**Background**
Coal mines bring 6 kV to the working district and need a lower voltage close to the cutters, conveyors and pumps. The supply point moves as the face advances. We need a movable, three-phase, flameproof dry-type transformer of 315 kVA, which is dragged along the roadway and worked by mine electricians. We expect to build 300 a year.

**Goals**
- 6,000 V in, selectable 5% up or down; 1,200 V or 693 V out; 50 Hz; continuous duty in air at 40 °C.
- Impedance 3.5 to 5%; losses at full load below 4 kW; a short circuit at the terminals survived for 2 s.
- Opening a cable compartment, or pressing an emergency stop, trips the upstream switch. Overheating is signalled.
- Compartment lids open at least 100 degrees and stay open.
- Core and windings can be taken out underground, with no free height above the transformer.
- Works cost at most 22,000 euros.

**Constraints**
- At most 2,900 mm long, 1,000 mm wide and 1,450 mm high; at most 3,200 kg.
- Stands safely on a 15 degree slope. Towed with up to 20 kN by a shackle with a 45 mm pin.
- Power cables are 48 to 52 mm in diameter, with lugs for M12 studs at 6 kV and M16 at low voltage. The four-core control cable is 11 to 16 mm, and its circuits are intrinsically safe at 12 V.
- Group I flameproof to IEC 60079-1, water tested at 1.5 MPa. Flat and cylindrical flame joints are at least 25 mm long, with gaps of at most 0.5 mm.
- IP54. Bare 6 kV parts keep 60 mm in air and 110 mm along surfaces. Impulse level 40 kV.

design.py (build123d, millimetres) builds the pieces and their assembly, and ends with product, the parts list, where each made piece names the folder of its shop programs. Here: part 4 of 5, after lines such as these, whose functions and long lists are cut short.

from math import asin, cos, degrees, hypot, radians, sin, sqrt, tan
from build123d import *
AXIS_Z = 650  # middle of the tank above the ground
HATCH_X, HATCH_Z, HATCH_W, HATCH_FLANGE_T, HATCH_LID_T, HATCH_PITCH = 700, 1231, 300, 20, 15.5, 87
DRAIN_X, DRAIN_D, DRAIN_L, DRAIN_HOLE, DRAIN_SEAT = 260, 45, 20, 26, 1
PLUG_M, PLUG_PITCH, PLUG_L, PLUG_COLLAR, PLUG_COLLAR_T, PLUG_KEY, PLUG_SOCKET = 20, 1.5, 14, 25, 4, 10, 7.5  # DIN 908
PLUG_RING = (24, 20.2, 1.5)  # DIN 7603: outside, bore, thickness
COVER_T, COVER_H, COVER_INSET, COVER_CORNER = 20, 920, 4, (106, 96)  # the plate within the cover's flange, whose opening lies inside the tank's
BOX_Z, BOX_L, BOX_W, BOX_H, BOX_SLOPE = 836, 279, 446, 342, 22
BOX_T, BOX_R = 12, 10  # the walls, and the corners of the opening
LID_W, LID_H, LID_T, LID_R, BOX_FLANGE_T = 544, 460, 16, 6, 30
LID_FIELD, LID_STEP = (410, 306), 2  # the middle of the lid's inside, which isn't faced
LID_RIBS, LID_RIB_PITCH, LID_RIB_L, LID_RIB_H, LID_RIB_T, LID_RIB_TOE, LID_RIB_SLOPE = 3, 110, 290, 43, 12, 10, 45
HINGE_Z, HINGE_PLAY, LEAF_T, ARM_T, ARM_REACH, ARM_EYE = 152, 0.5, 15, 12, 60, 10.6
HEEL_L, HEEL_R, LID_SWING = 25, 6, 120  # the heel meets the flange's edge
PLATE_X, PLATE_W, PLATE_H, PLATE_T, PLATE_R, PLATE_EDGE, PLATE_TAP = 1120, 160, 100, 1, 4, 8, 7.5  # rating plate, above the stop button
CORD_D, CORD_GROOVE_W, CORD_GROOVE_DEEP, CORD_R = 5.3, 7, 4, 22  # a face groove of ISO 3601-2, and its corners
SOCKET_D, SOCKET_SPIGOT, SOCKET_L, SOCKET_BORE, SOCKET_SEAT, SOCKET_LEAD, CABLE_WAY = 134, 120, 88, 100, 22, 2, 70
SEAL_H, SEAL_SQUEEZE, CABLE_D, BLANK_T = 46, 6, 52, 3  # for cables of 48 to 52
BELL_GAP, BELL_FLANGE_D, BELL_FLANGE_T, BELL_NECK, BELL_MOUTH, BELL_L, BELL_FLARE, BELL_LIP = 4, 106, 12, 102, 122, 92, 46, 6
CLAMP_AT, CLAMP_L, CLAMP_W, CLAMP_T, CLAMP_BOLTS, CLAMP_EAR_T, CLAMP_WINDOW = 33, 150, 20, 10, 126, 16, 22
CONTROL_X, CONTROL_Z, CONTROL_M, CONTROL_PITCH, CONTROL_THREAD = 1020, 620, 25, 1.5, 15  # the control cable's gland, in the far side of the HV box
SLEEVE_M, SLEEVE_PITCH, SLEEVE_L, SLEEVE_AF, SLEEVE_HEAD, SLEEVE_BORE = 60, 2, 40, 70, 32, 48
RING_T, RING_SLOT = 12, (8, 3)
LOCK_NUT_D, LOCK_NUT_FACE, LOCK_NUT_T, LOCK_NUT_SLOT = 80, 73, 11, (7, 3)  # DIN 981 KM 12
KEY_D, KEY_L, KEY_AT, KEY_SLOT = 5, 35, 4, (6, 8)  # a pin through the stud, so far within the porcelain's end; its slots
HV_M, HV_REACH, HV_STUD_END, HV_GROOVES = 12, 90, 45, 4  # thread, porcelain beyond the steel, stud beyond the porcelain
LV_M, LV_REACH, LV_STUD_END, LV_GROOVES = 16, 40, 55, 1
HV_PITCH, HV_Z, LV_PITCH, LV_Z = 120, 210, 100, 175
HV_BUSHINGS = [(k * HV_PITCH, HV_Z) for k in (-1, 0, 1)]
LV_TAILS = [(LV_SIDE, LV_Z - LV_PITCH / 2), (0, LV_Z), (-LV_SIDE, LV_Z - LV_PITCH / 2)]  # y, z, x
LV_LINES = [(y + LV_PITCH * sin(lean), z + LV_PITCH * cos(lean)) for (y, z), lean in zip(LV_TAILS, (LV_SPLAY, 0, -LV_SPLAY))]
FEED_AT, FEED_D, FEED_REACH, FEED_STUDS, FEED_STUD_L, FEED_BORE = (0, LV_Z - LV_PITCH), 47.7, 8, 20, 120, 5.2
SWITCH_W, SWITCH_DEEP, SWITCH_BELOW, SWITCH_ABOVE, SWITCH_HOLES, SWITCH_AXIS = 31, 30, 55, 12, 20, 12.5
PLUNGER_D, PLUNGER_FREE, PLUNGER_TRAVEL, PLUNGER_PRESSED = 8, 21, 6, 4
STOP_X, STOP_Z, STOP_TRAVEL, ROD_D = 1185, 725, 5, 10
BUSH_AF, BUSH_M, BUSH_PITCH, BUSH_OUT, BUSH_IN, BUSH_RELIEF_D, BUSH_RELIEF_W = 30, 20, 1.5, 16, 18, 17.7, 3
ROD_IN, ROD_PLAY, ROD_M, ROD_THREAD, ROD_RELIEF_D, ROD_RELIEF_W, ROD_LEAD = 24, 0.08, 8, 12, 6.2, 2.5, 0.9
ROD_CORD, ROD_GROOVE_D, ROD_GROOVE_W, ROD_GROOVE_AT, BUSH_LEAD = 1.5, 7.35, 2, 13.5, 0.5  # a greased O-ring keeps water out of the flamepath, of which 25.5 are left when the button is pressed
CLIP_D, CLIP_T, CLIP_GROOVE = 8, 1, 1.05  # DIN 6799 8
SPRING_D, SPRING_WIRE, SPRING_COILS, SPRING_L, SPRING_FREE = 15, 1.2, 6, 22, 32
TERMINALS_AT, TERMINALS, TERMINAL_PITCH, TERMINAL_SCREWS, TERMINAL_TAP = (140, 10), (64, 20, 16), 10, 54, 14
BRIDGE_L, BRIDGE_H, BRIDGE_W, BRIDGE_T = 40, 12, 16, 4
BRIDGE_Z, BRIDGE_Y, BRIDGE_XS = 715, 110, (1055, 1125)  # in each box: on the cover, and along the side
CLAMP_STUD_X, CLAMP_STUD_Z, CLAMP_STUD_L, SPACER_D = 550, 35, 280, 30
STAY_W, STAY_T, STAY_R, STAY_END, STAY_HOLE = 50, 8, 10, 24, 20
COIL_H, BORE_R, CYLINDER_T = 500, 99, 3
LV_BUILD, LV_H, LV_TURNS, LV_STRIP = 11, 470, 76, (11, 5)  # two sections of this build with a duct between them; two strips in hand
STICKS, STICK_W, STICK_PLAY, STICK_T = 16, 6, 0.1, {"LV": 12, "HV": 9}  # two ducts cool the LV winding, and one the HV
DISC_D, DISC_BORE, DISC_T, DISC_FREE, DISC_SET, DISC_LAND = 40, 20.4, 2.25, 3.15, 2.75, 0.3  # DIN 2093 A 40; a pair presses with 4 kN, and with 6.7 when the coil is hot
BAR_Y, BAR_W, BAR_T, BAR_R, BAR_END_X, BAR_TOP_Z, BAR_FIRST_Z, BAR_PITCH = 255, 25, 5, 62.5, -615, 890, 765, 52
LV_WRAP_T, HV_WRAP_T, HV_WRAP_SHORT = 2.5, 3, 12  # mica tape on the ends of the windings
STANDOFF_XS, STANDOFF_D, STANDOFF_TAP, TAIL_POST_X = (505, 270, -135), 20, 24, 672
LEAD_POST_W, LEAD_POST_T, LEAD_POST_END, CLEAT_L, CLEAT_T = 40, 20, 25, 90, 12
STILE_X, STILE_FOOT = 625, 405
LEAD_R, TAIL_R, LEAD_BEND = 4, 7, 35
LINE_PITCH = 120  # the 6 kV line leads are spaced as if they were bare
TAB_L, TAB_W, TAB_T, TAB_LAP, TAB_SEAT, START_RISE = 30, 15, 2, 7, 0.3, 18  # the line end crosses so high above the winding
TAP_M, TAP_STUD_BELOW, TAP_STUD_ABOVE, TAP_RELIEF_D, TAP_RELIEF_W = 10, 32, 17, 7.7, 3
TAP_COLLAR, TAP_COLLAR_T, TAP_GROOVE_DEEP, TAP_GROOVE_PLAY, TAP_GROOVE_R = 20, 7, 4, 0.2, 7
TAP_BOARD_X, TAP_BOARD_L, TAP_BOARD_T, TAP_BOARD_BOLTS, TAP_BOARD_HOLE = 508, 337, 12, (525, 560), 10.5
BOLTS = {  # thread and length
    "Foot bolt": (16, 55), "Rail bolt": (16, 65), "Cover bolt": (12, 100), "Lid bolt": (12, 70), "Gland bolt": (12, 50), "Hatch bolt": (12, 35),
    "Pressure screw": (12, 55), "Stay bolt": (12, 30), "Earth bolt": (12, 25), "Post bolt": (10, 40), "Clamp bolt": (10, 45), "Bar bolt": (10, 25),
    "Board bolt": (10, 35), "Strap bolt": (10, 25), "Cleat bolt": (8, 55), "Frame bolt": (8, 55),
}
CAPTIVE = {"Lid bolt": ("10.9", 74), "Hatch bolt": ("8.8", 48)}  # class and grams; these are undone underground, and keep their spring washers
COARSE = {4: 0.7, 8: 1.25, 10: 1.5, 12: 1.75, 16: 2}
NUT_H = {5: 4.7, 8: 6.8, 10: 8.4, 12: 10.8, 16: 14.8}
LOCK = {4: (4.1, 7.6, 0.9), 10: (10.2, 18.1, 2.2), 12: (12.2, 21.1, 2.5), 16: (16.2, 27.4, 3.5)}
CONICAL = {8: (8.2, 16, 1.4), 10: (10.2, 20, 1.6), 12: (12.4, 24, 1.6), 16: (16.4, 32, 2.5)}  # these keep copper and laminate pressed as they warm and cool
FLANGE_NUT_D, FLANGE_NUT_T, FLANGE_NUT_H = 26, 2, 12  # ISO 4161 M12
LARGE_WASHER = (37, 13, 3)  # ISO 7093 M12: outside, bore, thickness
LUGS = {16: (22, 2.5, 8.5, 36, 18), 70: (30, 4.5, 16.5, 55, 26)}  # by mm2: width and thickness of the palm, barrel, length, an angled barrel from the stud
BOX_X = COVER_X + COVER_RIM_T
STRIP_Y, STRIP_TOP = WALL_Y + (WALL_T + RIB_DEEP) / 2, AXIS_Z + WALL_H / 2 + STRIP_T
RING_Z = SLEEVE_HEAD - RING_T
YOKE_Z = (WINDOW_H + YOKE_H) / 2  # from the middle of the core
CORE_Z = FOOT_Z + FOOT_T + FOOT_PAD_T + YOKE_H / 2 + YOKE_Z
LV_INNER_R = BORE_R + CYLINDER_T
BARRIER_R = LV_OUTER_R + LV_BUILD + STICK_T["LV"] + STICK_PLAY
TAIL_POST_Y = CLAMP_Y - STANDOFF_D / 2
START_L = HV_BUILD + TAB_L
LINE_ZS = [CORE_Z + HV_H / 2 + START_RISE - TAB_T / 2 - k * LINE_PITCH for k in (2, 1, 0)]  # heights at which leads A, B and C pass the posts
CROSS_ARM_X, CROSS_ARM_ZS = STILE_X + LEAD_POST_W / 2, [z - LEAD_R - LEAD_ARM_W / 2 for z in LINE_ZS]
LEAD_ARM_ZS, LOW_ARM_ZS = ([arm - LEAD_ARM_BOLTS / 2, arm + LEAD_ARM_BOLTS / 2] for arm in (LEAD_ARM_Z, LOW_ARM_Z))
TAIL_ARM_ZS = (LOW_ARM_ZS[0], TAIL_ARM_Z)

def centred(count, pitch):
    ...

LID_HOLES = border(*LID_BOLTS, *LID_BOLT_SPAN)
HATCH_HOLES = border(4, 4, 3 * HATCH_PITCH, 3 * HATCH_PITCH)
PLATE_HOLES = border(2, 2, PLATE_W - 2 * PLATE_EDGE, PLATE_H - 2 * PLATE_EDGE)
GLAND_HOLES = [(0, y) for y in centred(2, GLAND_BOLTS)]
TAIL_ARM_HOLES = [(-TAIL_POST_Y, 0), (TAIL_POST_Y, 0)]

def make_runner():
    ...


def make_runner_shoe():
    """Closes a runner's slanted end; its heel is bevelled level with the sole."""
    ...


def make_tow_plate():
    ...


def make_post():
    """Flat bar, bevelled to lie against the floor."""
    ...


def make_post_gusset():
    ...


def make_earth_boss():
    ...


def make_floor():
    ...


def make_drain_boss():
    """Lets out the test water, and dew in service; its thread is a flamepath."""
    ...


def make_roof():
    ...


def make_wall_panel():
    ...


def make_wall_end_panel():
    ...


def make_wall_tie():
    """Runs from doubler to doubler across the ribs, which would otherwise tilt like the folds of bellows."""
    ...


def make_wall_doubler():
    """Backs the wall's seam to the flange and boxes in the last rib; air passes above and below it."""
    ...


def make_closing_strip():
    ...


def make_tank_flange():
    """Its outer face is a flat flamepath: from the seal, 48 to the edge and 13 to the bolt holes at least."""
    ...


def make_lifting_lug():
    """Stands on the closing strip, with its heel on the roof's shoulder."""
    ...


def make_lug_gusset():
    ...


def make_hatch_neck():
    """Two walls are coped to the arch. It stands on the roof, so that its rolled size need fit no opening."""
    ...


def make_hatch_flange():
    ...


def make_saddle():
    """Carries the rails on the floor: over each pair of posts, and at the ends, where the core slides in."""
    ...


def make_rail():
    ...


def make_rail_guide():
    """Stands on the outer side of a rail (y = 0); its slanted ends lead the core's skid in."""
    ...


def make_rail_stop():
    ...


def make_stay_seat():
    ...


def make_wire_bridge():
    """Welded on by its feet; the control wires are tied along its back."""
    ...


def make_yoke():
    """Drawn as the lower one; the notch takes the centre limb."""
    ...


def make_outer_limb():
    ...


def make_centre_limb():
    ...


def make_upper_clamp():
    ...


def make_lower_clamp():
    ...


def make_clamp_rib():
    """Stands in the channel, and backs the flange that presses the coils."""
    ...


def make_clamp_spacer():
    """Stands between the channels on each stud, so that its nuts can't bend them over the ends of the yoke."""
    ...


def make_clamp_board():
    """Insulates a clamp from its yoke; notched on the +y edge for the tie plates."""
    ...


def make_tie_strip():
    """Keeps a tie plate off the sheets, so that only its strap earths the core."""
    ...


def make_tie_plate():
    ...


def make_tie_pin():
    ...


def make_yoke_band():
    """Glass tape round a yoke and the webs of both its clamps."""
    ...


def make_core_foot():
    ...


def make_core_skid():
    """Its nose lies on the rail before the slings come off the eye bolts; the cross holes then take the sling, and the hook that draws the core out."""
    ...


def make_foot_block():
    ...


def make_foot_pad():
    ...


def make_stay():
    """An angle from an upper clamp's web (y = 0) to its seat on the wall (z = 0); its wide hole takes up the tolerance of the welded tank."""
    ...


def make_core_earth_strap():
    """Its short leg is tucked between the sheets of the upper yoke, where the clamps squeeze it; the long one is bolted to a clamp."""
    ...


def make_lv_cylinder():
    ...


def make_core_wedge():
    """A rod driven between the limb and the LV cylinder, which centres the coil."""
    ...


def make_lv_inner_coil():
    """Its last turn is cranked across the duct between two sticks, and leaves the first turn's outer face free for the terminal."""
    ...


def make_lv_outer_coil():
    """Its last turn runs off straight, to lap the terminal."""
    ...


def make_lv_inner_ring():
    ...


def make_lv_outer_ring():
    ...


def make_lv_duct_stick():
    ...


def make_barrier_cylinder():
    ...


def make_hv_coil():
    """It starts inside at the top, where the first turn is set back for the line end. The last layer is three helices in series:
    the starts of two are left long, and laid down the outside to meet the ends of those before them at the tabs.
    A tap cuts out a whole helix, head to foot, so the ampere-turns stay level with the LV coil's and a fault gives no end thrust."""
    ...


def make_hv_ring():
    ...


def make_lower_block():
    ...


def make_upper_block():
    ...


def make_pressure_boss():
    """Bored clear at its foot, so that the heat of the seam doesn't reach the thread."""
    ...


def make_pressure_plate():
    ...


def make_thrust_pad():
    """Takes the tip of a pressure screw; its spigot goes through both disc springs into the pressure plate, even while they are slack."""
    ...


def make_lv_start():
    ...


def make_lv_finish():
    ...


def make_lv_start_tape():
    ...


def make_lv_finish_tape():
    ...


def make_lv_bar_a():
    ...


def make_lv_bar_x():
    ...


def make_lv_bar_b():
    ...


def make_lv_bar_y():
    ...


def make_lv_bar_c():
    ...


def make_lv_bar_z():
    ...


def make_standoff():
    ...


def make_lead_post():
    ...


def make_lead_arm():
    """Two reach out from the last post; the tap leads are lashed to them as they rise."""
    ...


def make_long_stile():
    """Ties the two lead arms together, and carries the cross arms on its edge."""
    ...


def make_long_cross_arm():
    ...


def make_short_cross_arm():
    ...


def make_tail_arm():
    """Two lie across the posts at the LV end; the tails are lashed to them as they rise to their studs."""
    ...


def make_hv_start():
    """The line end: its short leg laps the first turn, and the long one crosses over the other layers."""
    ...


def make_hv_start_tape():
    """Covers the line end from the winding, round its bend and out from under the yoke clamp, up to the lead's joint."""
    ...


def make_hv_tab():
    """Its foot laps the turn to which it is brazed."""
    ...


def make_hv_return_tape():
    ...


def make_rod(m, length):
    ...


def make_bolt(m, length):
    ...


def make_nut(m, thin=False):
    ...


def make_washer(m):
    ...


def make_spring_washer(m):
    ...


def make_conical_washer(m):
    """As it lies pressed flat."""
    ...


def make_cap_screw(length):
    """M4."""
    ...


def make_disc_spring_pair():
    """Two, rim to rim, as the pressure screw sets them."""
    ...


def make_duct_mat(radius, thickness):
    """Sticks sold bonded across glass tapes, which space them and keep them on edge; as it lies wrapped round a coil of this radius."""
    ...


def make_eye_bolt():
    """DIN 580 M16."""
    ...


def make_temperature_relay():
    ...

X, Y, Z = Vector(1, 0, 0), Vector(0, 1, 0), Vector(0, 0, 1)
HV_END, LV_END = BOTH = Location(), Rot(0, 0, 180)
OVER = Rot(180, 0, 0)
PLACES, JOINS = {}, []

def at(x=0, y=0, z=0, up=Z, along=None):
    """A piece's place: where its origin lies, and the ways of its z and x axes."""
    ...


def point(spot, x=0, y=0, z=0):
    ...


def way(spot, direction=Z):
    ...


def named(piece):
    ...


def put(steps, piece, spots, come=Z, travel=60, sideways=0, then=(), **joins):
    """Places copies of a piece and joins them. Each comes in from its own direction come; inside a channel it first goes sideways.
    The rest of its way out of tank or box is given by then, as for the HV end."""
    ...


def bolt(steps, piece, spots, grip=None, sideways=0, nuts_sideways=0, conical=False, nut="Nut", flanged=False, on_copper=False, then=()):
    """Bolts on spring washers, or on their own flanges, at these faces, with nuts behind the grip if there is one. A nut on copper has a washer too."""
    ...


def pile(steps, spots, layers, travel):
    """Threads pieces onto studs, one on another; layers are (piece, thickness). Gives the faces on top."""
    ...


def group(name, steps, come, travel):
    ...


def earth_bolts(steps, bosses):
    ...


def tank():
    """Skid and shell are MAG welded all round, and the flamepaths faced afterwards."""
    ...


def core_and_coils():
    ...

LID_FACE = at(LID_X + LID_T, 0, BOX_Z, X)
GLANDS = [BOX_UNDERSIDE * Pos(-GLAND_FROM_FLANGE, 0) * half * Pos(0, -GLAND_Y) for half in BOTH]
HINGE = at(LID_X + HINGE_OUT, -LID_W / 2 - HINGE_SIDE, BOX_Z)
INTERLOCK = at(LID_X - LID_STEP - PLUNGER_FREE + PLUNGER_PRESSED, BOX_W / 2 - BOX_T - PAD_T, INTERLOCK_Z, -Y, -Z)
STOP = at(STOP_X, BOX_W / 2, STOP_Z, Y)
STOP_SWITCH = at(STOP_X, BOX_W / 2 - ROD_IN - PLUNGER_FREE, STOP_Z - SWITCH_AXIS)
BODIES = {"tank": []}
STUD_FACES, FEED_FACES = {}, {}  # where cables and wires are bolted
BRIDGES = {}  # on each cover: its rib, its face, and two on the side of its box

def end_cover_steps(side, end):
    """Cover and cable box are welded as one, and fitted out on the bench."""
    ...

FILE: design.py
def close_box(side, end):
    """The glands are blanked, as the transformer is shipped."""
    steps, glands = [], [end * gland for gland in GLANDS]
    pile(steps, glands, [(None, SOCKET_SEAT), ("Sealing ring", SEAL_H - SEAL_SQUEEZE), ("Gland blank", BLANK_T), ("Gland washer", BLANK_T)], SOCKET_L + 10)
    bells = [gland * Pos(0, 0, SOCKET_L + BELL_GAP) for gland in glands]
    for bell in bells:
        built = []
        mouth = put(built, "Bell mouth", [bell])
        put(built, "Cable clamp", [bell * Pos(0, CLAMP_EAR_T / 2, CLAMP_AT - CLAMP_W / 2)], come=Y)
        bolt(built, "Clamp bolt", [bell * at(x, CLAMP_EAR_T / 2 + CLAMP_T, CLAMP_AT, Y) for x in centred(2, CLAMP_BOLTS)], CLAMP_EAR_T + CLAMP_T)
        steps += group(f"{mouth[0]} with clamp", built, way(bell), 60)
    bolt(steps, "Gland bolt", [bell * Pos(x, y, BELL_FLANGE_T) for bell in bells for x, y in GLAND_HOLES])
    built, face = [], end * LID_FACE
    put(steps, "Lid O-ring", [face * Pos(0, 0, -LID_T)], glue=named("Box flange"))
    lid = put(built, "Box lid", [face * Pos(0, 0, -LID_T)])
    put(built, "Lid rib", [face * at(y + LID_RIB_T / 2, 0, -LID_T - LID_STEP, -X) for y in centred(LID_RIBS, LID_RIB_PITCH)], come=Y, weld=lid)
    arm_z = HINGE_Z + HINGE_PLAY
    put(built, "Hinge arm", [end * HINGE * Pos(0, 0, z) for z in (arm_z, -arm_z - ARM_T)], come=X, weld=lid)
    steps += group(f"{side} lid", built, way(face), 100)
    pins = [end * HINGE * turn * Pos(0, 0, HINGE_Z - LEAF_T) for turn in (Location(), OVER)]
    put(steps, "Hinge pin", pins, travel=40)
    put(steps, "Rod clip", [pin * Pos(0, 0, -CLIP_T) for pin in pins], come=-X, travel=20)
    BODIES[f"{side} lid"] = [copy for step in built for copy in step["put"]]
    for k, copy in enumerate(bolt(steps, "Lid bolt", [face * Pos(*hole) for hole in LID_HOLES], LID_T + BOX_FLANGE_T, nuts_sideways=480), 1):
        BODIES[f"{side} lid bolt {k}"] = [copy]
    return steps


def close_tank():
    """Hatch, earth bolts, drain plug and rating plate."""
    steps, seat, label = [], at(HATCH_X, 0, HATCH_Z + HATCH_FLANGE_T), at(PLATE_X, BOX_W / 2, BOX_Z, Y)
    put(steps, "Hatch O-ring", [seat], glue=named("Hatch flange"))
    BODIES["hatch lid"] = put(steps, "Hatch lid", [seat])
    for k, copy in enumerate(bolt(steps, "Hatch bolt", [seat * Pos(x, y, HATCH_LID_T) for x, y in HATCH_HOLES]), 1):
        BODIES[f"hatch lid bolt {k}"] = [copy]
    earth_bolts(steps, named("Earth boss")[:2])
    pile(steps, [PLACES["Drain boss-1"]], [(None, DRAIN_L), ("Plug ring", PLUG_RING[2]), ("Drain plug", PLUG_COLLAR_T)], 2 * DRAIN_L)
    put(steps, "Rating plate", [label])
    put(steps, "Screw M4x6", [label * Pos(x, y, PLATE_T) for x, y in PLATE_HOLES])  # set with threadlocker
    return steps


ORDER = tank() + core_and_coils()
ORDER += end_cover_steps("HV", HV_END) + end_cover_steps("LV", LV_END)
ORDER += close_box("HV", HV_END) + close_box("LV", LV_END) + close_tank()


# Wiring
# Supply: 6000 V, 30.3 A from the upstream switch, by the user's cable to the three HV studs; line leads go on to the coils, tap leads to the board.
# Output: 1200 V, 152 A (star) or 693 V, 262 A (delta); six bars and tails bring the LV coils' ends to the studs in the LV box.
# Control: four cores from the upstream switch enter by the control gland. Both circuits are intrinsically safe (Ex ib I, 12 V, 50 mA), so no contact can light gas.
# Pilot loop: terminal 1, stop switch, HV lid switch, feed-throughs, LV lid switch, terminal 2.
# It runs through the stop switch's NC contact and the lid switches' NO contacts, which the shut lids hold closed.
# Overheating: the relay on the upper clamp closes terminals 3 and 4.
# Earth: the cables' earth cores land on the M12 bolt in each box. The lids carry nothing live, and are bonded by their bolts and bare flamepaths.


def end_at(copy, by, spot, out, **more):
    return {"on": copy, "by": by, "at": point(PLACES[copy], *spot), "out": way(PLACES[copy], out), **more}


def taped(copy, spot, along):
    return {"by": "tape", "on": copy, "at": spot, "along": along}


def crimped(lug, section, angled=False):
    """The mouth of a lug's barrel."""
    _, _, barrel, length, offset = LUGS[section]
    return end_at(lug, "lead", (offset, 0, length - offset + 10), Z) if angled else end_at(lug, "lead", (length, 0, barrel / 2 + 0.5), X)


LEAD_LENGTHS = {  # free lengths from hold to hold
    "A": (398, 438, 235, 279, 120, 143, 222), "B": (394, 235, 279, 232), "C": (188, 201, 179),
    "X1": (167, 405, 235, 120, 311, 260, 365), "X2": (179, 405, 235, 120, 266, 260, 365), "X3": (207, 405, 235, 120, 222, 260, 365),
    "Y1": (160, 235, 120, 365, 260, 315), "Y2": (168, 235, 120, 320, 260, 315), "Y3": (195, 235, 120, 276, 260, 315),
    "Z1": (105, 374, 260, 265), "Z2": (107, 329, 260, 265), "Z3": (135, 284, 260, 266),
    "LV a": (162, 204), "LV b": (185, 275, 241), "LV c": (185, 172, 162, 134, 204),
    "LV x": (185, 264), "LV y": (185, 142, 253), "LV z": (185, 268, 267),
}


def dressed(via, lengths, **more):
    """A run bent by hand along its points; each end or hold but the last is followed by its free length."""
    left = list(lengths)
    return {"via": [item for stop in via for item in ([stop, left.pop(0)] if isinstance(stop, str) and left else [stop])], "dressed": True, **more}


def lead(net, start, finish, via, wire, amps, holds=None):
    """One heavy single core."""
    return {"name": f"Lead {net}", "after": "@LV stud-6 with lug", "ends": {"start": start, "finish": finish}, "holds": holds or {},
            "runs": [dressed(["start", *via, "finish"], LEAD_LENGTHS[net])], "wires": [[net, "start.1", "finish.1", wire, amps]]}


LASHED_Y, INNER_Y, RISER_Y = BAR_Y + LEAD_R, BAR_Y - LEAD_POST_T - LEAD_R, BAR_Y - LEAD_POST_T + LEAD_R
TAP_LANE_ZS, TAP_LANE = (470, 425, 425), 15  # the lowest tap lead of each phase, and the step to the next; those of phase C pass inside the stile
RISER_X, RISER_PITCH = 712, 10  # the tap leads rise side by side on the arms, beyond the line leads' turn
LINE_X, LINE_TURN_X = CROSS_ARM_X + LEAD_POST_T - LEAD_R, STANDOFF_XS[0] + LEAD_POST_W  # along the cross arms; the line leads turn in behind the last post
TAILS = {  # the stud of each LV tail, the posts that it passes, where it rises, and the arms that hold it there
    "a": (1, 0, -138, (2,)), "x": (6, 1, 0, ()), "b": (2, 1, 50, (2,)), "y": (4, 1, -5, (1,)), "c": (3, 2, 138, (1, 2)), "z": (5, 1, 20, (1,)),
}
# Every lead is cut to its way and lashed with glass tape before the core goes into the tank. None has slack: its last bend takes up the stud's play.


def along_posts(x, level):
    """Lashings on the posts that stand beyond x."""
    return {f"post {k}": taped(f"Lead post-{k}", [post_x, LASHED_Y, level], [1, 0, 0]) for k, post_x in reversed(list(enumerate(STANDOFF_XS, 1))) if post_x > x + LEAD_BEND}


def hv_lead(net, phase, start, finish, via, holds):
    return lead(net, start, finish, via, f"16 mm2 {PHASE_COLOURS[phase]} silicone 10000 V", 32, holds)


def line_lead(phase):
    """From a coil's line end along the posts, round the last coil, and over a cross arm of its own."""
    start, finish = end_at(f"HV start-{phase + 1}", "weld", (0, TAB_T / 2, START_L), Z), crimped(f"HV lug-{phase + 1}", 16, angled=True)
    (x, _, height), (lug_x, y, z), level = start["at"], finish["at"], LINE_ZS[phase]
    holds, front = along_posts(x, level), LINE_X + 2 * LEAD_R
    (name, first), *others = holds.items()
    post_x, first["at"][2] = first["at"][0], max(level, height - LINE_PITCH)  # it sinks by one lane at most from hold to hold
    sink = [[post_x + 2 * LEAD_BEND, LASHED_Y, level + LINE_PITCH], [STANDOFF_XS[1] - 4 * LEAD_BEND, LASHED_Y, level]] * (phase == 0)
    via = [[x - 3 * LEAD_R, LASHED_Y + 3 * LEAD_R, height], [post_x - 2 * LEAD_BEND, *first["at"][1:]], name, *sink, *dict(others), [LINE_TURN_X, LASHED_Y, level]]
    if phase == 0:
        holds.update({f"arm {k}": taped("Long cross arm-1", [LINE_X, side * HV_PITCH / 2, level], [0, -1, 0]) for k, side in ((1, 1), (2, -1))})
        holds["arm 3"] = taped("Long cross arm-2", [front, y, CROSS_ARM_ZS[1]], [0, 0, 1])
        via += [[LINE_X, HV_PITCH, level], "arm 1", "arm 2", [front, y, level], "arm 3", [front, y, z]]
    elif phase == 1:
        holds["arm"] = taped("Long cross arm-2", [LINE_X, HV_PITCH / 2, level], [0, -1, 0])
        via += [[LINE_X, HV_PITCH, level], "arm", [LINE_X, y, level], [LINE_X + LEAD_BEND, y, z]]
    else:
        holds["arm"] = taped("Short cross arm-1", [CROSS_ARM_X + LEAD_POST_T / 2, y + LEAD_POST_T, level], [0.8, -0.6, 0])
        via += ["arm", [front + LEAD_POST_T, y, level], [lug_x - 2 * LEAD_BEND, y, z]]
    return hv_lead("ABC"[phase], phase, start, finish, via, holds)


def tap_lead(phase, tap):
    """From the foot of a coil along the posts, up the lead arms, and in under the board; tap 0 has most turns, and lies nearest the cover.
    All nine stay within 350 V of the star point, so they may lie side by side."""
    start, finish = end_at(f"HV tab-{3 * phase + tap + 1}", "weld", (0, TAB_T / 2, TAB_L), Z), crimped(f"Tap lug-{3 * phase + 3 - tap}", 16, angled=True)
    tab_x, (x, y, z) = start["at"][0], finish["at"]
    level, lane = TAP_LANE_ZS[phase] + tap * TAP_LANE, INNER_Y if phase == 2 else LASHED_Y
    riser, across = RISER_X + RISER_PITCH * (3 * (1 - tap) + phase - 1), z - 55 + 14 * phase
    holds = {**along_posts(tab_x, level), "stile": taped("Long stile-1", [STILE_X, lane, level], [1, 0, 0])}
    arms = {f"arm {k}": taped(f"Lead arm-{k}", [riser, RISER_Y, arm_z], [0, 0, 1]) for k, arm_z in ((2, LOW_ARM_ZS[0]), (1, LEAD_ARM_ZS[0]))}
    first = next(iter(holds.values()))["at"][0]
    via = [[first - LEAD_BEND, lane, level], *holds, [riser, lane, level], [riser, lane, level + 3 * LEAD_BEND], *arms, [riser, RISER_Y, across], [x, y, across]]
    return hv_lead(f"{'XYZ'[phase]}{tap + 1}", phase, start, finish, via, {**holds, **arms})


def lv_tail(k, net):
    """From its bar across the posts, up the arms behind the other tails, and out to its stud."""
    stud_number, passed, riser, arms = TAILS[net]
    start, finish = crimped(f"Bar lug-{k + 1}", 70), crimped(f"LV lug-{stud_number}", 70, angled=True)
    (_, y, z), (lug_x, lug_y, lug_z) = start["at"], finish["at"]
    front, back = -TAIL_POST_X - LEAD_POST_T - TAIL_R, -TAIL_POST_X - TAIL_R
    posts = {f"post {n + 1}": taped(named("Lead post")[n - 2], [front, TAIL_ARM_HOLES[n][0], z], [0, 1, 0]) for n in range(passed)}
    rungs = {f"arm {n}": taped(f"Tail arm-{n}", [back, riser, TAIL_ARM_ZS[n - 1]], [0, 0, 1]) for n in arms}
    last = [back, riser, lug_z] if arms else [lug_x + 2 * LEAD_BEND, lug_y, lug_z]
    foot = [[front, LEAD_POST_W / 2 - TAIL_POST_Y, z], [back, riser, z]] if net in "yz" else [[front if posts else back, riser, z]]
    via = [[front, y, z], *posts, *foot, *rungs, last]
    return lead(f"LV {net}", start, finish, via, f"70 mm2 {PHASE_COLOURS[k // 2]} silicone 3000 V", 152, {**posts, **rungs})


def power_leads():
    return [line_lead(phase) for phase in range(3)] + [tap_lead(phase, tap) for phase in range(3) for tap in range(3)] + [lv_tail(k, net) for k, net in enumerate(TAILS)]


BUNDLE_R, LANE_Y, TANK_FAN_X, TANK_LOOP, WALL_PLUG_Z, BOX_FAN, STOP_LOOP = 4, -190, 850, 60, 665, 30, 32


def control_wiring():
    """Sleeved, and tied to bridges along earthed steel, away from the live studs and from the ways of the power cables."""

    def rings(side, inner, count):
        """Ring terminals on a feed-through's studs. In the tank each wire leaves away from the middle; in the box all leave slantwise toward the bridge."""
        faces, ends = FEED_FACES[side][inner], {}
        middle = sum((face.position for face in faces), Vector()) / len(faces)
        for k, face in enumerate(faces[:count], 1):
            out = face.position - middle
            out = out if inner else Vector(way(face, X)) * abs(out.Z) + Z * out.Z
            ends[f"{side}{k}"] = {"on": f"Control stud-{k + 4 * (side == 'LV')}", "by": "ring M5", "at": point(face), "row": way(face), "out": list(out.normalized())}
        return ends

    def entry(number):
        return end_at(f"Switch body-{number}", "lead", (0, 9 - SWITCH_BELOW, SWITCH_DEEP / 2), -Y, pitch=4, row=way(PLACES[f"Switch body-{number}"], X))

    def wires(*rows):
        return [[net, start, finish, f"1.5 mm2 {colour} silicone", 0.05] for net, start, finish, colour in rows]

    def sleeved(lengths, *via):
        return dressed(via, lengths, cover="blue sleeve")

    def on_bridge(bridge, ahead=0):
        """Where a bundle lies along a bridge."""
        return {"at": point(PLACES[bridge], ahead, 0, BRIDGE_H + BUNDLE_R), "along": way(PLACES[bridge], X)}

    def box_ties(side):
        """The wires from the feed-through gather just before the first bridge."""
        ties = {name: {"tie": bridge, **on_bridge(bridge)} for name, bridge in zip(("cover", "corner", "side"), BRIDGES[side][1:])}
        return {"fan": on_bridge(ties["cover"]["tie"], -BOX_FAN), **ties}

    def cover_harness(side, end, wall_bridge, rows):
        """Fitted on the bench, from a feed-through to a rib; it is plugged in at the wall, through the gap at the cover's edge."""
        rib = taped(BRIDGES[side][0], *on_bridge(BRIDGES[side][0]).values())
        plug = wall_plug(wall_bridge, len(rows), -1, f"Tank control.{side}")
        (x, y, z), (wall_x, wall_y, _) = rib["at"], plug["at"]
        across = [[end * (TANK_FAN_X - 5 * BUNDLE_R), way_y, feed_z] for way_y in (0, y + TANK_LOOP)]
        return {
            "name": f"{side} cover control", "after": named("Lock nut")[side == "LV"],
            "ends": {**rings(side, 1, len(rows)), "plug": {**plug, "after": f"@{side} end"}},
            "holds": {"fan": {"at": [end * TANK_FAN_X, 0, feed_z], "along": [-end, 0, 0]}, "rib": rib},
            "runs": [*[[f"{side}{k + 1}", 95, "fan"] for k in range(len(rows))],
                     sleeved((313, 244), "fan", *across, [x, y, z + TANK_LOOP], "rib", [x, y, z - TANK_LOOP], [wall_x, wall_y, z - TANK_LOOP], "plug")],
            "wires": wires(*[(net, f"{side}{k}.1", f"plug.{k}", colour) for k, (net, colour) in enumerate(rows, 1)]),
        }

    def wall_plug(bridge, poles, up, mate):
        """One half of the plug pair that hangs under a wall's bridge."""
        x, y, _ = on_bridge(bridge)["at"]
        return {"by": f"Deutsch {poles}", "at": [x, y, WALL_PLUG_Z], "out": [0, 0, up], "row": [1, 0, 0], "mates": mate}

    def by_the_wall(side, end, bridge, stay):
        """From a plug up the wall to a stay; it is lashed with glass tape."""
        wall, stay_x = taped(bridge, *on_bridge(bridge).values()), end * (CLAMP_STUD_X + STAY_W / 4)
        x, y, z = wall["at"]
        holds.update({f"{side} wall": wall, f"{side} stay": taped(stay, [stay_x, LANE_Y, stay_z], [-end, 0, 0])})
        return [side, f"{side} wall", [x, y, z + TANK_LOOP], [stay_x + end * LEAD_BEND, LANE_Y, stay_z], f"{side} stay"]

    feed_z, lane_z, stay_z = AXIS_Z + FEED_AT[1], CORE_Z + YOKE_Z + STANDOFF_D / 2 + BUNDLE_R, STRIP_TOP + STAY_T + BUNDLE_R
    bend = [BOX_X + BRIDGE_H + BUNDLE_R, BOX_W / 2 - BOX_T - BRIDGE_H - BUNDLE_R, BRIDGE_Z]
    _, stop_y, stop_z = point(STOP_SWITCH, 0, -SWITCH_BELOW - STOP_LOOP, SWITCH_DEEP / 2)
    holds = {f"standoff {k}": taped(copy, [-x, LANE_Y, lane_z], [-1, 0, 0]) for k, (copy, x) in enumerate(zip(named("Standoff")[-4:], STANDOFF_XS), 1)}
    inside = {
        "name": "Tank control", "after": "@core and coils", "holds": holds,
        "ends": {"HV": wall_plug("Wire bridge-1", 4, 1, "HV cover control.plug"), "LV": wall_plug("Wire bridge-2", 2, 1, "LV cover control.plug"),
                 "relay": end_at("Temperature relay-1", "lead", (0, -14, 14), -Y, pitch=4, row=[1, 0, 0])},
        "runs": [sleeved((74, 416, 428), *by_the_wall("HV", 1, "Wire bridge-1", "Stay-3"), "standoff 3"),
                 sleeved((74, 416, 60, 235, 405), *by_the_wall("LV", -1, "Wire bridge-2", "Stay-4"), "standoff 1", "standoff 2", "standoff 3"),
                 ["standoff 3", 200, [20, LANE_Y, lane_z + 40], "relay"]],
        "wires": wires(("pilot 3", "HV.1", "LV.1", "black"), ("pilot 4", "HV.2", "LV.2", "blue"), ("hot 1", "HV.3", "relay.1", "white"), ("hot 2", "HV.4", "relay.2", "white")),
    }
    cores = [("pilot 3", "black"), ("pilot 4", "blue"), ("hot 1", "white"), ("hot 2", "white")]
    covers = [cover_harness("HV", 1, "Wire bridge-1", cores), cover_harness("LV", -1, "Wire bridge-2", cores[:2])]
    hv_box = {
        "name": "HV box control", "after": "Screw M4x12-2",
        "ends": {**rings("HV", 0, 4), "lid": entry(1), "stop": entry(2),
                 "block": end_at("Terminal block-1", "ferrule", (0, TERMINALS[1] / 2, 8), Y, pitch=TERMINAL_PITCH, row=[0, -1, 0])},
        "holds": {**box_ties("HV"), "fork": on_bridge(BRIDGES["HV"][1], BOX_FAN)},
        "runs": [*[[f"HV{k}", length, "fan"] for k, length in enumerate((95, 103, 75, 85), 1)], ["fork", 46, "block"],
                 sleeved((BOX_FAN, BOX_FAN, 111, 70), "fan", "cover", "fork", bend, "corner", "side"),
                 sleeved((194,), "side", [STOP_X - STOP_LOOP, *bend[1:]], [STOP_X - STOP_LOOP, stop_y, stop_z], [STOP_X, stop_y, stop_z], "stop"),
                 ["side", 125, "lid"]],
        "wires": wires(("pilot 1", "block.1", "stop.1", "black"), ("pilot 2", "stop.2", "lid.1", "black"), ("pilot 3", "lid.2", "HV1.1", "black"),
                       ("pilot 4", "HV2.1", "block.2", "blue"), ("hot 1", "HV3.1", "block.3", "white"), ("hot 2", "HV4.1", "block.4", "white")),
    }
    lv_box = {
        "name": "LV box control", "after": "Screw M4x40-6",
        "ends": {**rings("LV", 0, 2), "lid": entry(3)},
        "holds": box_ties("LV"),
        "runs": [["LV1", 95, "fan"], ["LV2", 103, "fan"], sleeved((BOX_FAN, 141, 70), "fan", "cover", point(LV_END, *bend), "corner", "side"), ["side", 125, "lid"]],
        "wires": wires(("pilot 3", "LV1.1", "lid.1", "black"), ("pilot 4", "lid.2", "LV2.1", "blue")),
    }
    return [inside, *covers, hv_box, lv_box]


PHASE_COLOURS = ("yellow", "green", "red")
HARNESSES = power_leads() + control_wiring()


# What moves


def slide(name, spot, direction, travel, on="tank", **more):
    return {"name": name, "type": "slide", "on": on, "moves": name, "at": point(spot), "axis": way(spot, direction), "range": travel, **more}


def unscrewed(lid, drawn):
    """Each bolt of a lid is turned out of its thread, and taken so many millimetres away, clear of the lid."""
    return {name: round(drawn / COARSE[12]) * 360 for name in BODIES if name.startswith(f"{lid} bolt")}


HATCH_LIFT = 200
UNDONE = {"HV lid": unscrewed("HV lid", LID_W + 100), "LV lid": unscrewed("LV lid", LID_W + 100), "hatch lid": unscrewed("hatch lid", HATCH_LIFT + 40)}
ALL_UNDONE = {name: turn for bolts in UNDONE.values() for name, turn in bolts.items()}
JOINTS, STOPS, FOLLOWERS = [], [], []
for number, (side, end) in enumerate(zip(("HV", "LV"), BOTH), 1):
    JOINTS += [
        {"name": f"{side} lid", "type": "hinge", "on": "tank", "moves": f"{side} lid", "at": point(end * HINGE), "axis": [0, 0, -1], "range": [0, LID_SWING],
         "after": UNDONE[f"{side} lid"], "holds_by": "hand"},
        slide(f"{side} interlock", end * INTERLOCK * Pos(0, SWITCH_ABOVE, SWITCH_AXIS), Y, [PLUNGER_PRESSED - PLUNGER_TRAVEL, PLUNGER_PRESSED]),
    ]
    STOPS += [
        {"joint": f"{side} lid", "at": 0, "between": [f"Box lid-{number}", f"Box flange-{number}"]},
        {"joint": f"{side} lid", "at": LID_SWING, "between": [f"Hinge arm-{2 * number}", f"Box flange-{number}"]},
    ]
    FOLLOWERS.append({"joint": f"{side} interlock", "between": [*BODIES[f"{side} interlock"], f"Box lid-{number}"], "toward": 1})
JOINTS += [
    slide("hatch lid", PLACES["Hatch lid-1"], Z, [0, HATCH_LIFT], comes_out=True, after=UNDONE["hatch lid"], holds_by="hand"),
    *[{**slide(name, PLACES[BODIES[name][0]], Z, [0, turn], comes_out=True), "type": "screw", "pitch": COARSE[12]} for bolts in UNDONE.values() for name, turn in bolts.items()],
    slide("stop button", STOP, -Z, [0, STOP_TRAVEL]),
    slide("stop switch", STOP_SWITCH * Pos(0, SWITCH_ABOVE, SWITCH_AXIS), -Y, [0, PLUNGER_TRAVEL]),
]
STOPS += [
    {"joint": "stop button", "at": 0, "between": ["Rod clip-1", "Stop bush-1"]},
    {"joint": "stop button", "at": STOP_TRAVEL, "between": ["Stop button-1", "Stop bush-1"]},
]
FOLLOWERS.append({"joint": "stop switch", "between": [*BODIES["stop switch"], "Stop rod-1"], "toward": -1})


# Materials and finishes

S235, S355, G10, COPPER, BRASS = "mild steel S235", "structural steel S355", "G10 laminate, class H", "copper ETP", "brass C360"
CORE_STEEL, WOUND_GRP = "grain-oriented electrical steel", "filament-wound GRP"
BLUE, BLACK, GREY, ZINC = "#1a6cab paint", "black paint", "#3d4a57 paint", "zinc steel"
LAMINATE, VARNISH = "#c9b55c plastic", "#a8561e plastic"
SWITCH = "limit switch 31 wide, plunger, 1 NC 1 NO, 240 V 3 A"


def made(material, finish, *names):
    return {name: {"folder": name.lower().replace(" ", "_"), "material": material, "finish": finish} for name in names}


def thread(m, start, end, male=False, where=(0, 0)):
    return {"male": male, "d": m, "pitch": {**COARSE, SLEEVE_M: SLEEVE_PITCH, PLUG_M: PLUG_PITCH, CONTROL_M: CONTROL_PITCH}[m], "from": [*where, start], "to": [*where, end]}


def stud_threads(m, reach, end):
    return [thread(m, SLEEVE_HEAD + reach, SLEEVE_HEAD + reach + end, True), thread(m, -SLEEVE_L - reach, -SLEEVE_L - reach - end, True)]


PIECES = {
    **made(S235, BLUE, "Runner", "Runner shoe", "Tow plate", "Post", "Post gusset", "Earth boss", "Drain boss", "Rail"),
    **made(S235, BLUE, "Rail guide", "Rail stop", "Stay seat", "Lug gusset", "Cover ear", "Sling boss"),
    **made(S355, BLUE, "Floor", "Roof", "Wall panel", "Wall end panel", "Wall doubler", "Wall tie", "Closing strip", "Saddle", "Hatch neck"),
    **made(S355, BLUE, "Cover flange", "Cover beam", "Cover rib", "Box top", "Box side", "Button side", "Box floor", "Lid rib", "Hinge leaf", "Hinge arm"),
    **made(S235, BLUE, "Gland socket", "Gland flange", "Switch pad", "Wire bridge"),
    **made(S355, BLUE, "Tank flange", "Hatch flange", "Hatch lid", "Lifting lug", "HV cover", "LV cover", "Box flange", "Box lid"),
    **made("cast steel", BLACK, "Bell mouth"),
    **made(S355, BLACK, "Cable clamp"),
    **made(S235, ZINC, "Gland blank", "Gland washer", "Bushing sleeve", "Bushing ring", "Pressure plate", "Thrust pad", "Stay shim"),
    **made("galvanised steel DX51D", ZINC, "Control guard"),
    **made("steel C45", "ground steel", "Dowel"),
    **made("rubber CR", "black rubber", "Sealing ring"),
    **made("stainless steel 304", "stainless steel", "Rating plate", "Stop rod", "Stop spring"),
    **made("stainless steel 17-4PH", "stainless steel", "Hinge pin"),
    **made(BRASS, "red paint", "Stop button"),
    **made(BRASS, "brass", "HV cap", "LV cap", "HV liner", "LV liner", "Stop bush", "Tap stud"),
    **made("porcelain", "white plastic", "HV porcelain", "LV porcelain"),
    **made("aramid paper", "#e6dcc0 plastic", "HV cushion", "LV cushion", "Collar cushion"),
    **made("cement", "grey plastic", "Bushing cement"),
    **made("cast epoxy", "grey plastic", "HV potting", "LV potting"),
    **made(COPPER, "copper", "HV stud", "LV stud", "LV link", "Tap link", "HV start", "HV tab", "LV start", "LV finish", "Core earth strap"),
    **made(COPPER, "copper", *[f"LV bar {end}" for end in "axbycz"]),
    **made(CORE_STEEL, "dark grey paint", "Yoke", "Outer limb", "Centre limb"),
    **made(S235, GREY, "Upper clamp", "Lower clamp", "Clamp rib", "Clamp spacer", "Core foot", "Core skid", "Foot block", "Stay", "Standoff", "Pressure boss"),
    **made(S355, GREY, "Tie plate", "Tie pin"),
    **made("copper winding", VARNISH, "LV inner coil", "LV outer coil", "HV coil"),
    **made("insulation winding", LAMINATE, "LV cylinder", "Barrier cylinder", "Yoke band"),
    **made(WOUND_GRP, LAMINATE, "LV inner ring", "LV outer ring", "HV ring"),
    **made("pultruded GRP", LAMINATE, "LV duct stick", "Core wedge"),
    **made(G10, LAMINATE, "Clamp board", "Foot pad", "Lower block", "Upper block", "Tap board", "Board strip", "Feed through"),
    **made(G10, LAMINATE, "Lead post", "Lead arm", "Long stile", "Long cross arm", "Short cross arm", "Tail arm", "Bar cleat", "Tie strip"),
    **{name: {"bought": f"ISO4017 M{m}x{length}", "finish": ZINC} for name, (m, length) in BOLTS.items() if name not in CAPTIVE},
    # Cover bolts are tightened to 55 kN on bare faces, with threadlocker, and lid bolts to 45; the water test raises them to 77 and 63, below their proof loads
    **{name: {"bought": "hexagon bolt M{}x{} {} with captive spring washer, GB/T 9074.15".format(*BOLTS[name], grade), "material": ZINC, "finish": ZINC, "grams": grams,
              "threads": [thread(12, -LOCK[12][2], -BOLTS[name][1], True)]} for name, (grade, grams) in CAPTIVE.items()},
    "Cover bolt": {"bought": "hexagon flange bolt M{}x{} 12.9, DIN 6921, zinc flake".format(*BOLTS["Cover bolt"]), "material": ZINC, "finish": ZINC, "grams": 100,
                   "threads": [thread(12, 0, -BOLTS["Cover bolt"][1], True)]},
    "Cover nut M12": {"bought": "hexagon flange nut M12, class 12, ISO 4161", "material": ZINC, "finish": ZINC, "grams": 20, "threads": [thread(12, 0, FLANGE_NUT_H)]},
    **{f"Screw M4x{length}": {"bought": f"ISO4762 M4x{length}"} for length in (6, 8, 12, 40)},
    **{f"Nut M{m}": {"bought": f"ISO4032 M{m}", "finish": ZINC} for m in (8, 10, 12, 16)},  # M12 is of class 10
    **{f"Brass nut M{m}": {"bought": f"ISO4032 M{m}", "material": "brass", "finish": "brass"} for m in (5, 10, 12, 16)},
    **{f"Thin brass nut M{m}": {"bought": f"ISO4035 M{m}", "material": "brass", "finish": "brass"} for m in (10, 12, 16)},
    **{f"Brass washer M{m}": {"bought": f"ISO7089 M{m}", "material": "brass", "finish": "brass"} for m in (10, 12, 16)},
    **{f"Spring washer M{m}": {"bought": "spring lock washer M{}, DIN 127 B, {} x {} x {}".format(m, *LOCK[m]), "material": ZINC, "finish": ZINC, "grams": grams} for m, grams in ((4, 0.2), (10, 3), (12, 4), (16, 10))},
    **{f"Conical washer M{m}": {"bought": "conical contact washer M{}, NF E 25-511, {} x {} x {}".format(m, *CONICAL[m]), "material": ZINC, "finish": ZINC, "grams": grams} for m, grams in ((8, 2), (10, 3), (12, 4), (16, 12))},
    **{name: {"bought": f"{kind} cable lug {section} mm2 M{m}, tinned copper", "material": "copper", "finish": "tin", "grams": section} for name, kind, section, m in (
        ("Tap lug", "angled", 16, 10), ("HV lug", "angled", 16, 12), ("Bar lug", "two-hole", 70, 10), ("LV lug", "angled", 70, 16))},
    "Frame bolt": {"bought": "hexagon bolt M{}x{}, glass-epoxy, class H".format(*BOLTS["Frame bolt"]), "material": G10, "finish": LAMINATE, "grams": 7,
                   "threads": [thread(8, 0, -BOLTS["Frame bolt"][1], True)]},
    "Frame nut": {"bought": "hexagon nut M8, glass-epoxy, class H", "material": G10, "finish": LAMINATE, "grams": 1.3, "threads": [thread(8, 0, NUT_H[8])]},
    "Washer M16": {"bought": "ISO7089 M16"},
    "Thin nut M12": {"bought": "ISO4035 M12"},
    "Lock nut": {"bought": f"slotted lock nut KM 12, M{SLEEVE_M}x{SLEEVE_PITCH}, DIN 981", "material": ZINC, "finish": ZINC, "grams": 170, "threads": [thread(SLEEVE_M, 0, LOCK_NUT_T)]},
    "Clamp stud": {"bought": f"ROD M16x{CLAMP_STUD_L}"},
    "Control stud": {"bought": f"ROD M5x{FEED_STUD_L}", "material": "brass", "finish": "brass"},
    "Rod clip": {"bought": "DIN6799 8"},
    **{f"{name} tape": {"bought": f"mica tape on glass cloth, 20 x 0.14, class H, wound to {build} thick", "material": "glass fabric", "finish": LAMINATE, "grams": grams}
       for name, build, grams in (("LV start", LV_WRAP_T, 50), ("LV finish", LV_WRAP_T, 42), ("HV start", HV_WRAP_T, 14), ("HV return", HV_WRAP_T, 65))},
    **{f"{side} duct mat": {"bought": f"cooling duct mat, pultruded glass sticks {STICK_T[side]} x {STICK_W} on glass tapes, {COIL_H} wide, class H",
                           "material": "pultruded GRP", "finish": LAMINATE, "grams": grams} for side, grams in (("LV", 1130), ("HV", 870))},
    "Stud pin": {"bought": f"ISO2338 {KEY_D}x{KEY_L}", "material": "stainless steel", "finish": "stainless steel"},
    "Large washer M12": {"bought": "large washer M12, ISO 7093, {1} x {0} x {2}".format(*LARGE_WASHER), "material": ZINC, "finish": ZINC, "grams": 22},
    "Disc spring pair": {"bought": f"stack of two disc springs DIN 2093 A, {DISC_D} x {DISC_BORE} x {DISC_T}, in series, free height {2 * DISC_FREE}",
                         "material": "spring steel", "finish": "blackened steel", "grams": 33},
    "Control gland": {"bought": f"flameproof cable gland M{CONTROL_M}x{CONTROL_PITCH}, Ex db I, brass, for cable of 11 to 16, with blanking disc", "material": "brass", "finish": "brass",
                      "grams": 210, "threads": [thread(CONTROL_M, 0, -CONTROL_THREAD, True)]},
    **{f"{name} O-ring": {"bought": f"O-ring {bore} x {CORD_D}, silicone, 60 Shore A", "material": "silicone", "finish": "#b5452e plastic", "grams": grams}
       for name, bore, grams in (("Cover", 980, 82), ("Lid", 487, 41), ("Hatch", 250, 21))},
    "Rod O-ring": {"bought": f"O-ring 7.2 x {ROD_CORD}, NBR, 70 Shore A", "material": "rubber NBR", "finish": "black rubber", "grams": 0.1},
    "Drain plug": {"bought": f"screw plug DIN908 M{PLUG_M}x{PLUG_PITCH}, steel, hexagon socket {PLUG_KEY}", "material": S235, "finish": ZINC, "grams": 42,
                   "threads": [thread(PLUG_M, -PLUG_RING[2], -PLUG_L, True)]},
    "Plug ring": {"bought": "flat sealing ring DIN 7603 20 x 24 x 1.5, copper, for M20", "material": "copper, annealed", "finish": "copper", "grams": 2},
    "Eye bolt": {"bought": "eye bolt DIN580 M16, 700 kg, steel C15E, zinc-plated", "material": ZINC, "finish": ZINC, "grams": 280, "threads": [thread(16, 0, -27, True)]},
    "Switch body": {"bought": SWITCH, "material": "pa6-gf30", "finish": "red plastic", "grams": 90},
    "Switch plunger": {"bought": SWITCH, "material": "stainless steel", "finish": "steel", "grams": 8},
    "Temperature relay": {"bought": "bimetal temperature relay 125 C, closes when hot, 250 V 5 A, with leads", "material": "ceramic", "finish": "white plastic", "grams": 40},
    "Terminal block": {"bought": "terminal block, 4 poles, 4 mm2, 450 V, 32 A", "material": "melamine", "finish": "black plastic", "grams": 35},
}
PIECES["HV cover"]["threads"] = [thread(SLEEVE_M, 0, COVER_T, where=spot) for spot in [*HV_BUSHINGS, FEED_AT]]
PIECES["LV cover"]["threads"] = [thread(SLEEVE_M, 0, COVER_T, where=spot) for spot in [*LV_LINES, *LV_TAILS, FEED_AT]]
PIECES["Bushing sleeve"]["threads"] = [thread(SLEEVE_M, 0, -SLEEVE_L, True), thread(SLEEVE_M, SLEEVE_HEAD, RING_Z - 2 * SLEEVE_PITCH)]
PIECES["Bushing ring"]["threads"] = [thread(SLEEVE_M, 0, RING_T, True)]
PIECES["Stop bush"]["threads"] = [thread(BUSH_M, 0, -BUSH_IN, True)]
PIECES["Button side"]["threads"] = [thread(BUSH_M, 0, BOX_T, where=(STOP_X - BOX_X, STOP_Z - BOX_Z))]
PIECES["HV stud"]["threads"] = stud_threads(HV_M, HV_REACH, HV_STUD_END)
PIECES["LV stud"]["threads"] = stud_threads(LV_M, LV_REACH, LV_STUD_END)
PIECES["Tap stud"]["threads"] = [thread(TAP_M, TAP_COLLAR_T, TAP_COLLAR_T + TAP_STUD_ABOVE, True), thread(TAP_M, TAP_GROOVE_DEEP - TAP_BOARD_T, -TAP_STUD_BELOW, True)]

PIECES["Stop rod"]["threads"] = [thread(8, BUSH_OUT + SPRING_L, BUSH_OUT + SPRING_L + ROD_THREAD, True)]
PIECES["Stop button"]["threads"] = [thread(8, 0, ROD_THREAD + 2)]


def terminal(side, m):
    """The middle phase's stud, and its shoulder in the cable box: the cap, over which the user's lug is clamped between nuts."""
    face = STUD_FACES[side][1]
    return [f"{side} stud-2", f"stud M{m}", point(face, z=-m / 2), way(face)]


def copies(name, piece):
    return [PLACES[copy] * piece for copy in named(name)]


if __name__ == "__main__":
    assembly = Compound(children=[
        *copies("Runner", make_runner()),  # Runner
        *copies("Tow plate", make_tow_plate()),  # Tow plate
        *copies("Runner shoe", make_runner_shoe()),  # Runner shoe
        *copies("Post", make_post()),  # Post
        *copies("Post gusset", make_post_gusset()),  # Post gusset
        *copies("Earth boss", make_earth_boss()),  # Earth boss
        *copies("Floor", make_floor()),  # Floor
        *copies("Drain boss", make_drain_boss()),  # Drain boss
        *copies("Saddle", make_saddle()),  # Saddle
        *copies("Rail", make_rail()),  # Rail
        *copies("Rail stop", make_rail_stop()),  # Rail stop
        *copies("Rail guide", make_rail_guide()),  # Rail guide
        *copies("Closing strip", make_closing_strip()),  # Closing strip
        *copies("Wall end panel", make_wall_end_panel()),  # Wall end panel
        *copies("Wall panel", make_wall_panel()),  # Wall panel
        *copies("Wall doubler", make_wall_doubler()),  # Wall doubler
        *copies("Wall tie", make_wall_tie()),  # Wall tie
        *copies("Wire bridge", make_wire_bridge()),  # Wire bridge
        *copies("Stay seat", make_stay_seat()),  # Stay seat
        *copies("Roof", make_roof()),  # Roof
        *copies("Tank flange", make_tank_flange()),  # Tank flange
        *copies("Hatch neck", make_hatch_neck()),  # Hatch neck
        *copies("Hatch flange", make_hatch_flange()),  # Hatch flange
        *copies("Lifting lug", make_lifting_lug()),  # Lifting lug
        *copies("Lug gusset", make_lug_gusset()),  # Lug gusset
        *copies("Core foot", make_core_foot()),  # Core foot
        *copies("Core skid", make_core_skid()),  # Core skid
        *copies("Foot pad", make_foot_pad()),  # Foot pad
        *copies("Yoke", make_yoke()),  # Yoke
        *copies("Outer limb", make_outer_limb()),  # Outer limb
        *copies("Centre limb", make_centre_limb()),  # Centre limb
        *copies("Tie strip", make_tie_strip()),  # Tie strip
        *copies("Tie plate", make_tie_plate()),  # Tie plate
        *copies("Clamp board", make_clamp_board()),  # Clamp board
        *copies("Lower clamp", make_lower_clamp()),  # Lower clamp
        *copies("Standoff", make_standoff()),  # Standoff
        *copies("Tie pin", make_tie_pin()),  # Tie pin
        *copies("Foot block", make_foot_block()),  # Foot block
        *copies("Clamp stud", make_rod(16, CLAMP_STUD_L)),  # Clamp stud
        *copies("Washer M16", make_washer(16)),  # Washer M16
        *copies("Nut M16", make_nut(16)),  # Nut M16
        *copies("Thin nut M12", make_nut(12, thin=True)),  # Thin nut M12
        *copies("Yoke band", make_yoke_band()),  # Yoke band
        *copies("Clamp spacer", make_clamp_spacer()),  # Clamp spacer
        *copies("Spring washer M16", make_spring_washer(16)),  # Spring washer M16
        *copies("Foot bolt", make_bolt(*BOLTS["Foot bolt"])),  # Foot bolt
        *copies("Lower block", make_lower_block()),  # Lower block
        *copies("LV cylinder", make_lv_cylinder()),  # LV cylinder
        *copies("LV inner coil", make_lv_inner_coil()),  # LV inner coil
        *copies("LV outer coil", make_lv_outer_coil()),  # LV outer coil
        *copies("LV inner ring", make_lv_inner_ring()),  # LV inner ring
        *copies("LV outer ring", make_lv_outer_ring()),  # LV outer ring
        *copies("LV duct stick", make_lv_duct_stick()),  # LV duct stick
        *copies("LV duct mat", make_duct_mat(LV_INNER_R + LV_BUILD, STICK_T["LV"])),  # LV duct mat
        *copies("HV duct mat", make_duct_mat(BARRIER_R + CYLINDER_T, STICK_T["HV"])),  # HV duct mat
        *copies("Barrier cylinder", make_barrier_cylinder()),  # Barrier cylinder
        *copies("HV coil", make_hv_coil()),  # HV coil
        *copies("HV start", make_hv_start()),  # HV start
        *copies("HV tab", make_hv_tab()),  # HV tab
        *copies("HV return tape", make_hv_return_tape()),  # HV return tape
        *copies("HV ring", make_hv_ring()),  # HV ring
        *copies("LV start", make_lv_start()),  # LV start
        *copies("LV finish", make_lv_finish()),  # LV finish
        *copies("LV start tape", make_lv_start_tape()),  # LV start tape
        *copies("LV finish tape", make_lv_finish_tape()),  # LV finish tape
        *copies("HV start tape", make_hv_start_tape()),  # HV start tape
        *copies("Core wedge", make_core_wedge()),  # Core wedge
        *copies("Upper block", make_upper_block()),  # Upper block
        *copies("Pressure plate", make_pressure_plate()),  # Pressure plate
        *copies("Disc spring pair", make_disc_spring_pair()),  # Disc spring pair
        *copies("Thrust pad", make_thrust_pad()),  # Thrust pad
        *copies("Upper clamp", make_upper_clamp()),  # Upper clamp
        *copies("Clamp rib", make_clamp_rib()),  # Clamp rib
        *copies("Pressure boss", make_pressure_boss()),  # Pressure boss
        *copies("Stay", make_stay()),  # Stay
        *copies("Pressure screw", make_bolt(*BOLTS["Pressure screw"])),  # Pressure screw
        *copies("Eye bolt", make_eye_bolt()),  # Eye bolt
        *copies("Core earth strap", make_core_earth_strap()),  # Core earth strap
        *copies("Spring washer M10", make_spring_washer(10)),  # Spring washer M10
        *copies("Strap bolt", make_bolt(*BOLTS["Strap bolt"])),  # Strap bolt
        *copies("Temperature relay", make_temperature_relay()),  # Temperature relay
        *copies("Spring washer M4", make_spring_washer(4)),  # Spring washer M4
        *copies("Screw M4x8", make_cap_screw(8)),  # Screw M4x8
        *copies("Lead post", make_lead_post()),  # Lead post
        *copies("Post bolt", make_bolt(*BOLTS["Post bolt"])),  # Post bolt
        *copies("Lead arm", make_lead_arm()),  # Lead arm
        *copies("Long stile", make_long_stile()),  # Long stile
        *copies("Long cross arm", make_long_cross_arm()),  # Long cross arm
        *copies("Short cross arm", make_short_cross_arm()),  # Short cross arm
        *copies("Tail arm", make_tail_arm()),  # Tail arm
        *copies("Frame bolt", make_bolt(*BOLTS["Frame bolt"])),  # Frame bolt
        *copies("Frame nut", make_nut(8)),  # Frame nut
        *copies("Conical washer M8", make_conical_washer(8)),  # Conical washer M8
        *copies("Cleat bolt", make_bolt(*BOLTS["Cleat bolt"])),  # Cleat bolt
        *copies("Nut M8", make_nut(8)),  # Nut M8
        *copies("LV bar a", make_lv_bar_a()),  # LV bar a
        *copies("LV bar x", make_lv_bar_x()),  # LV bar x
        *copies("LV bar b", make_lv_bar_b()),  # LV bar b
        *copies("LV bar y", make_lv_bar_y()),  # LV bar y
        *copies("LV bar c", make_lv_bar_c()),  # LV bar c
        *copies("LV bar z", make_lv_bar_z()),  # LV bar z
        *copies("Conical washer M10", make_conical_washer(10)),  # Conical washer M10
        *copies("Bar bolt", make_bolt(*BOLTS["Bar bolt"])),  # Bar bolt
        *copies("Nut M10", make_nut(10)),  # Nut M10
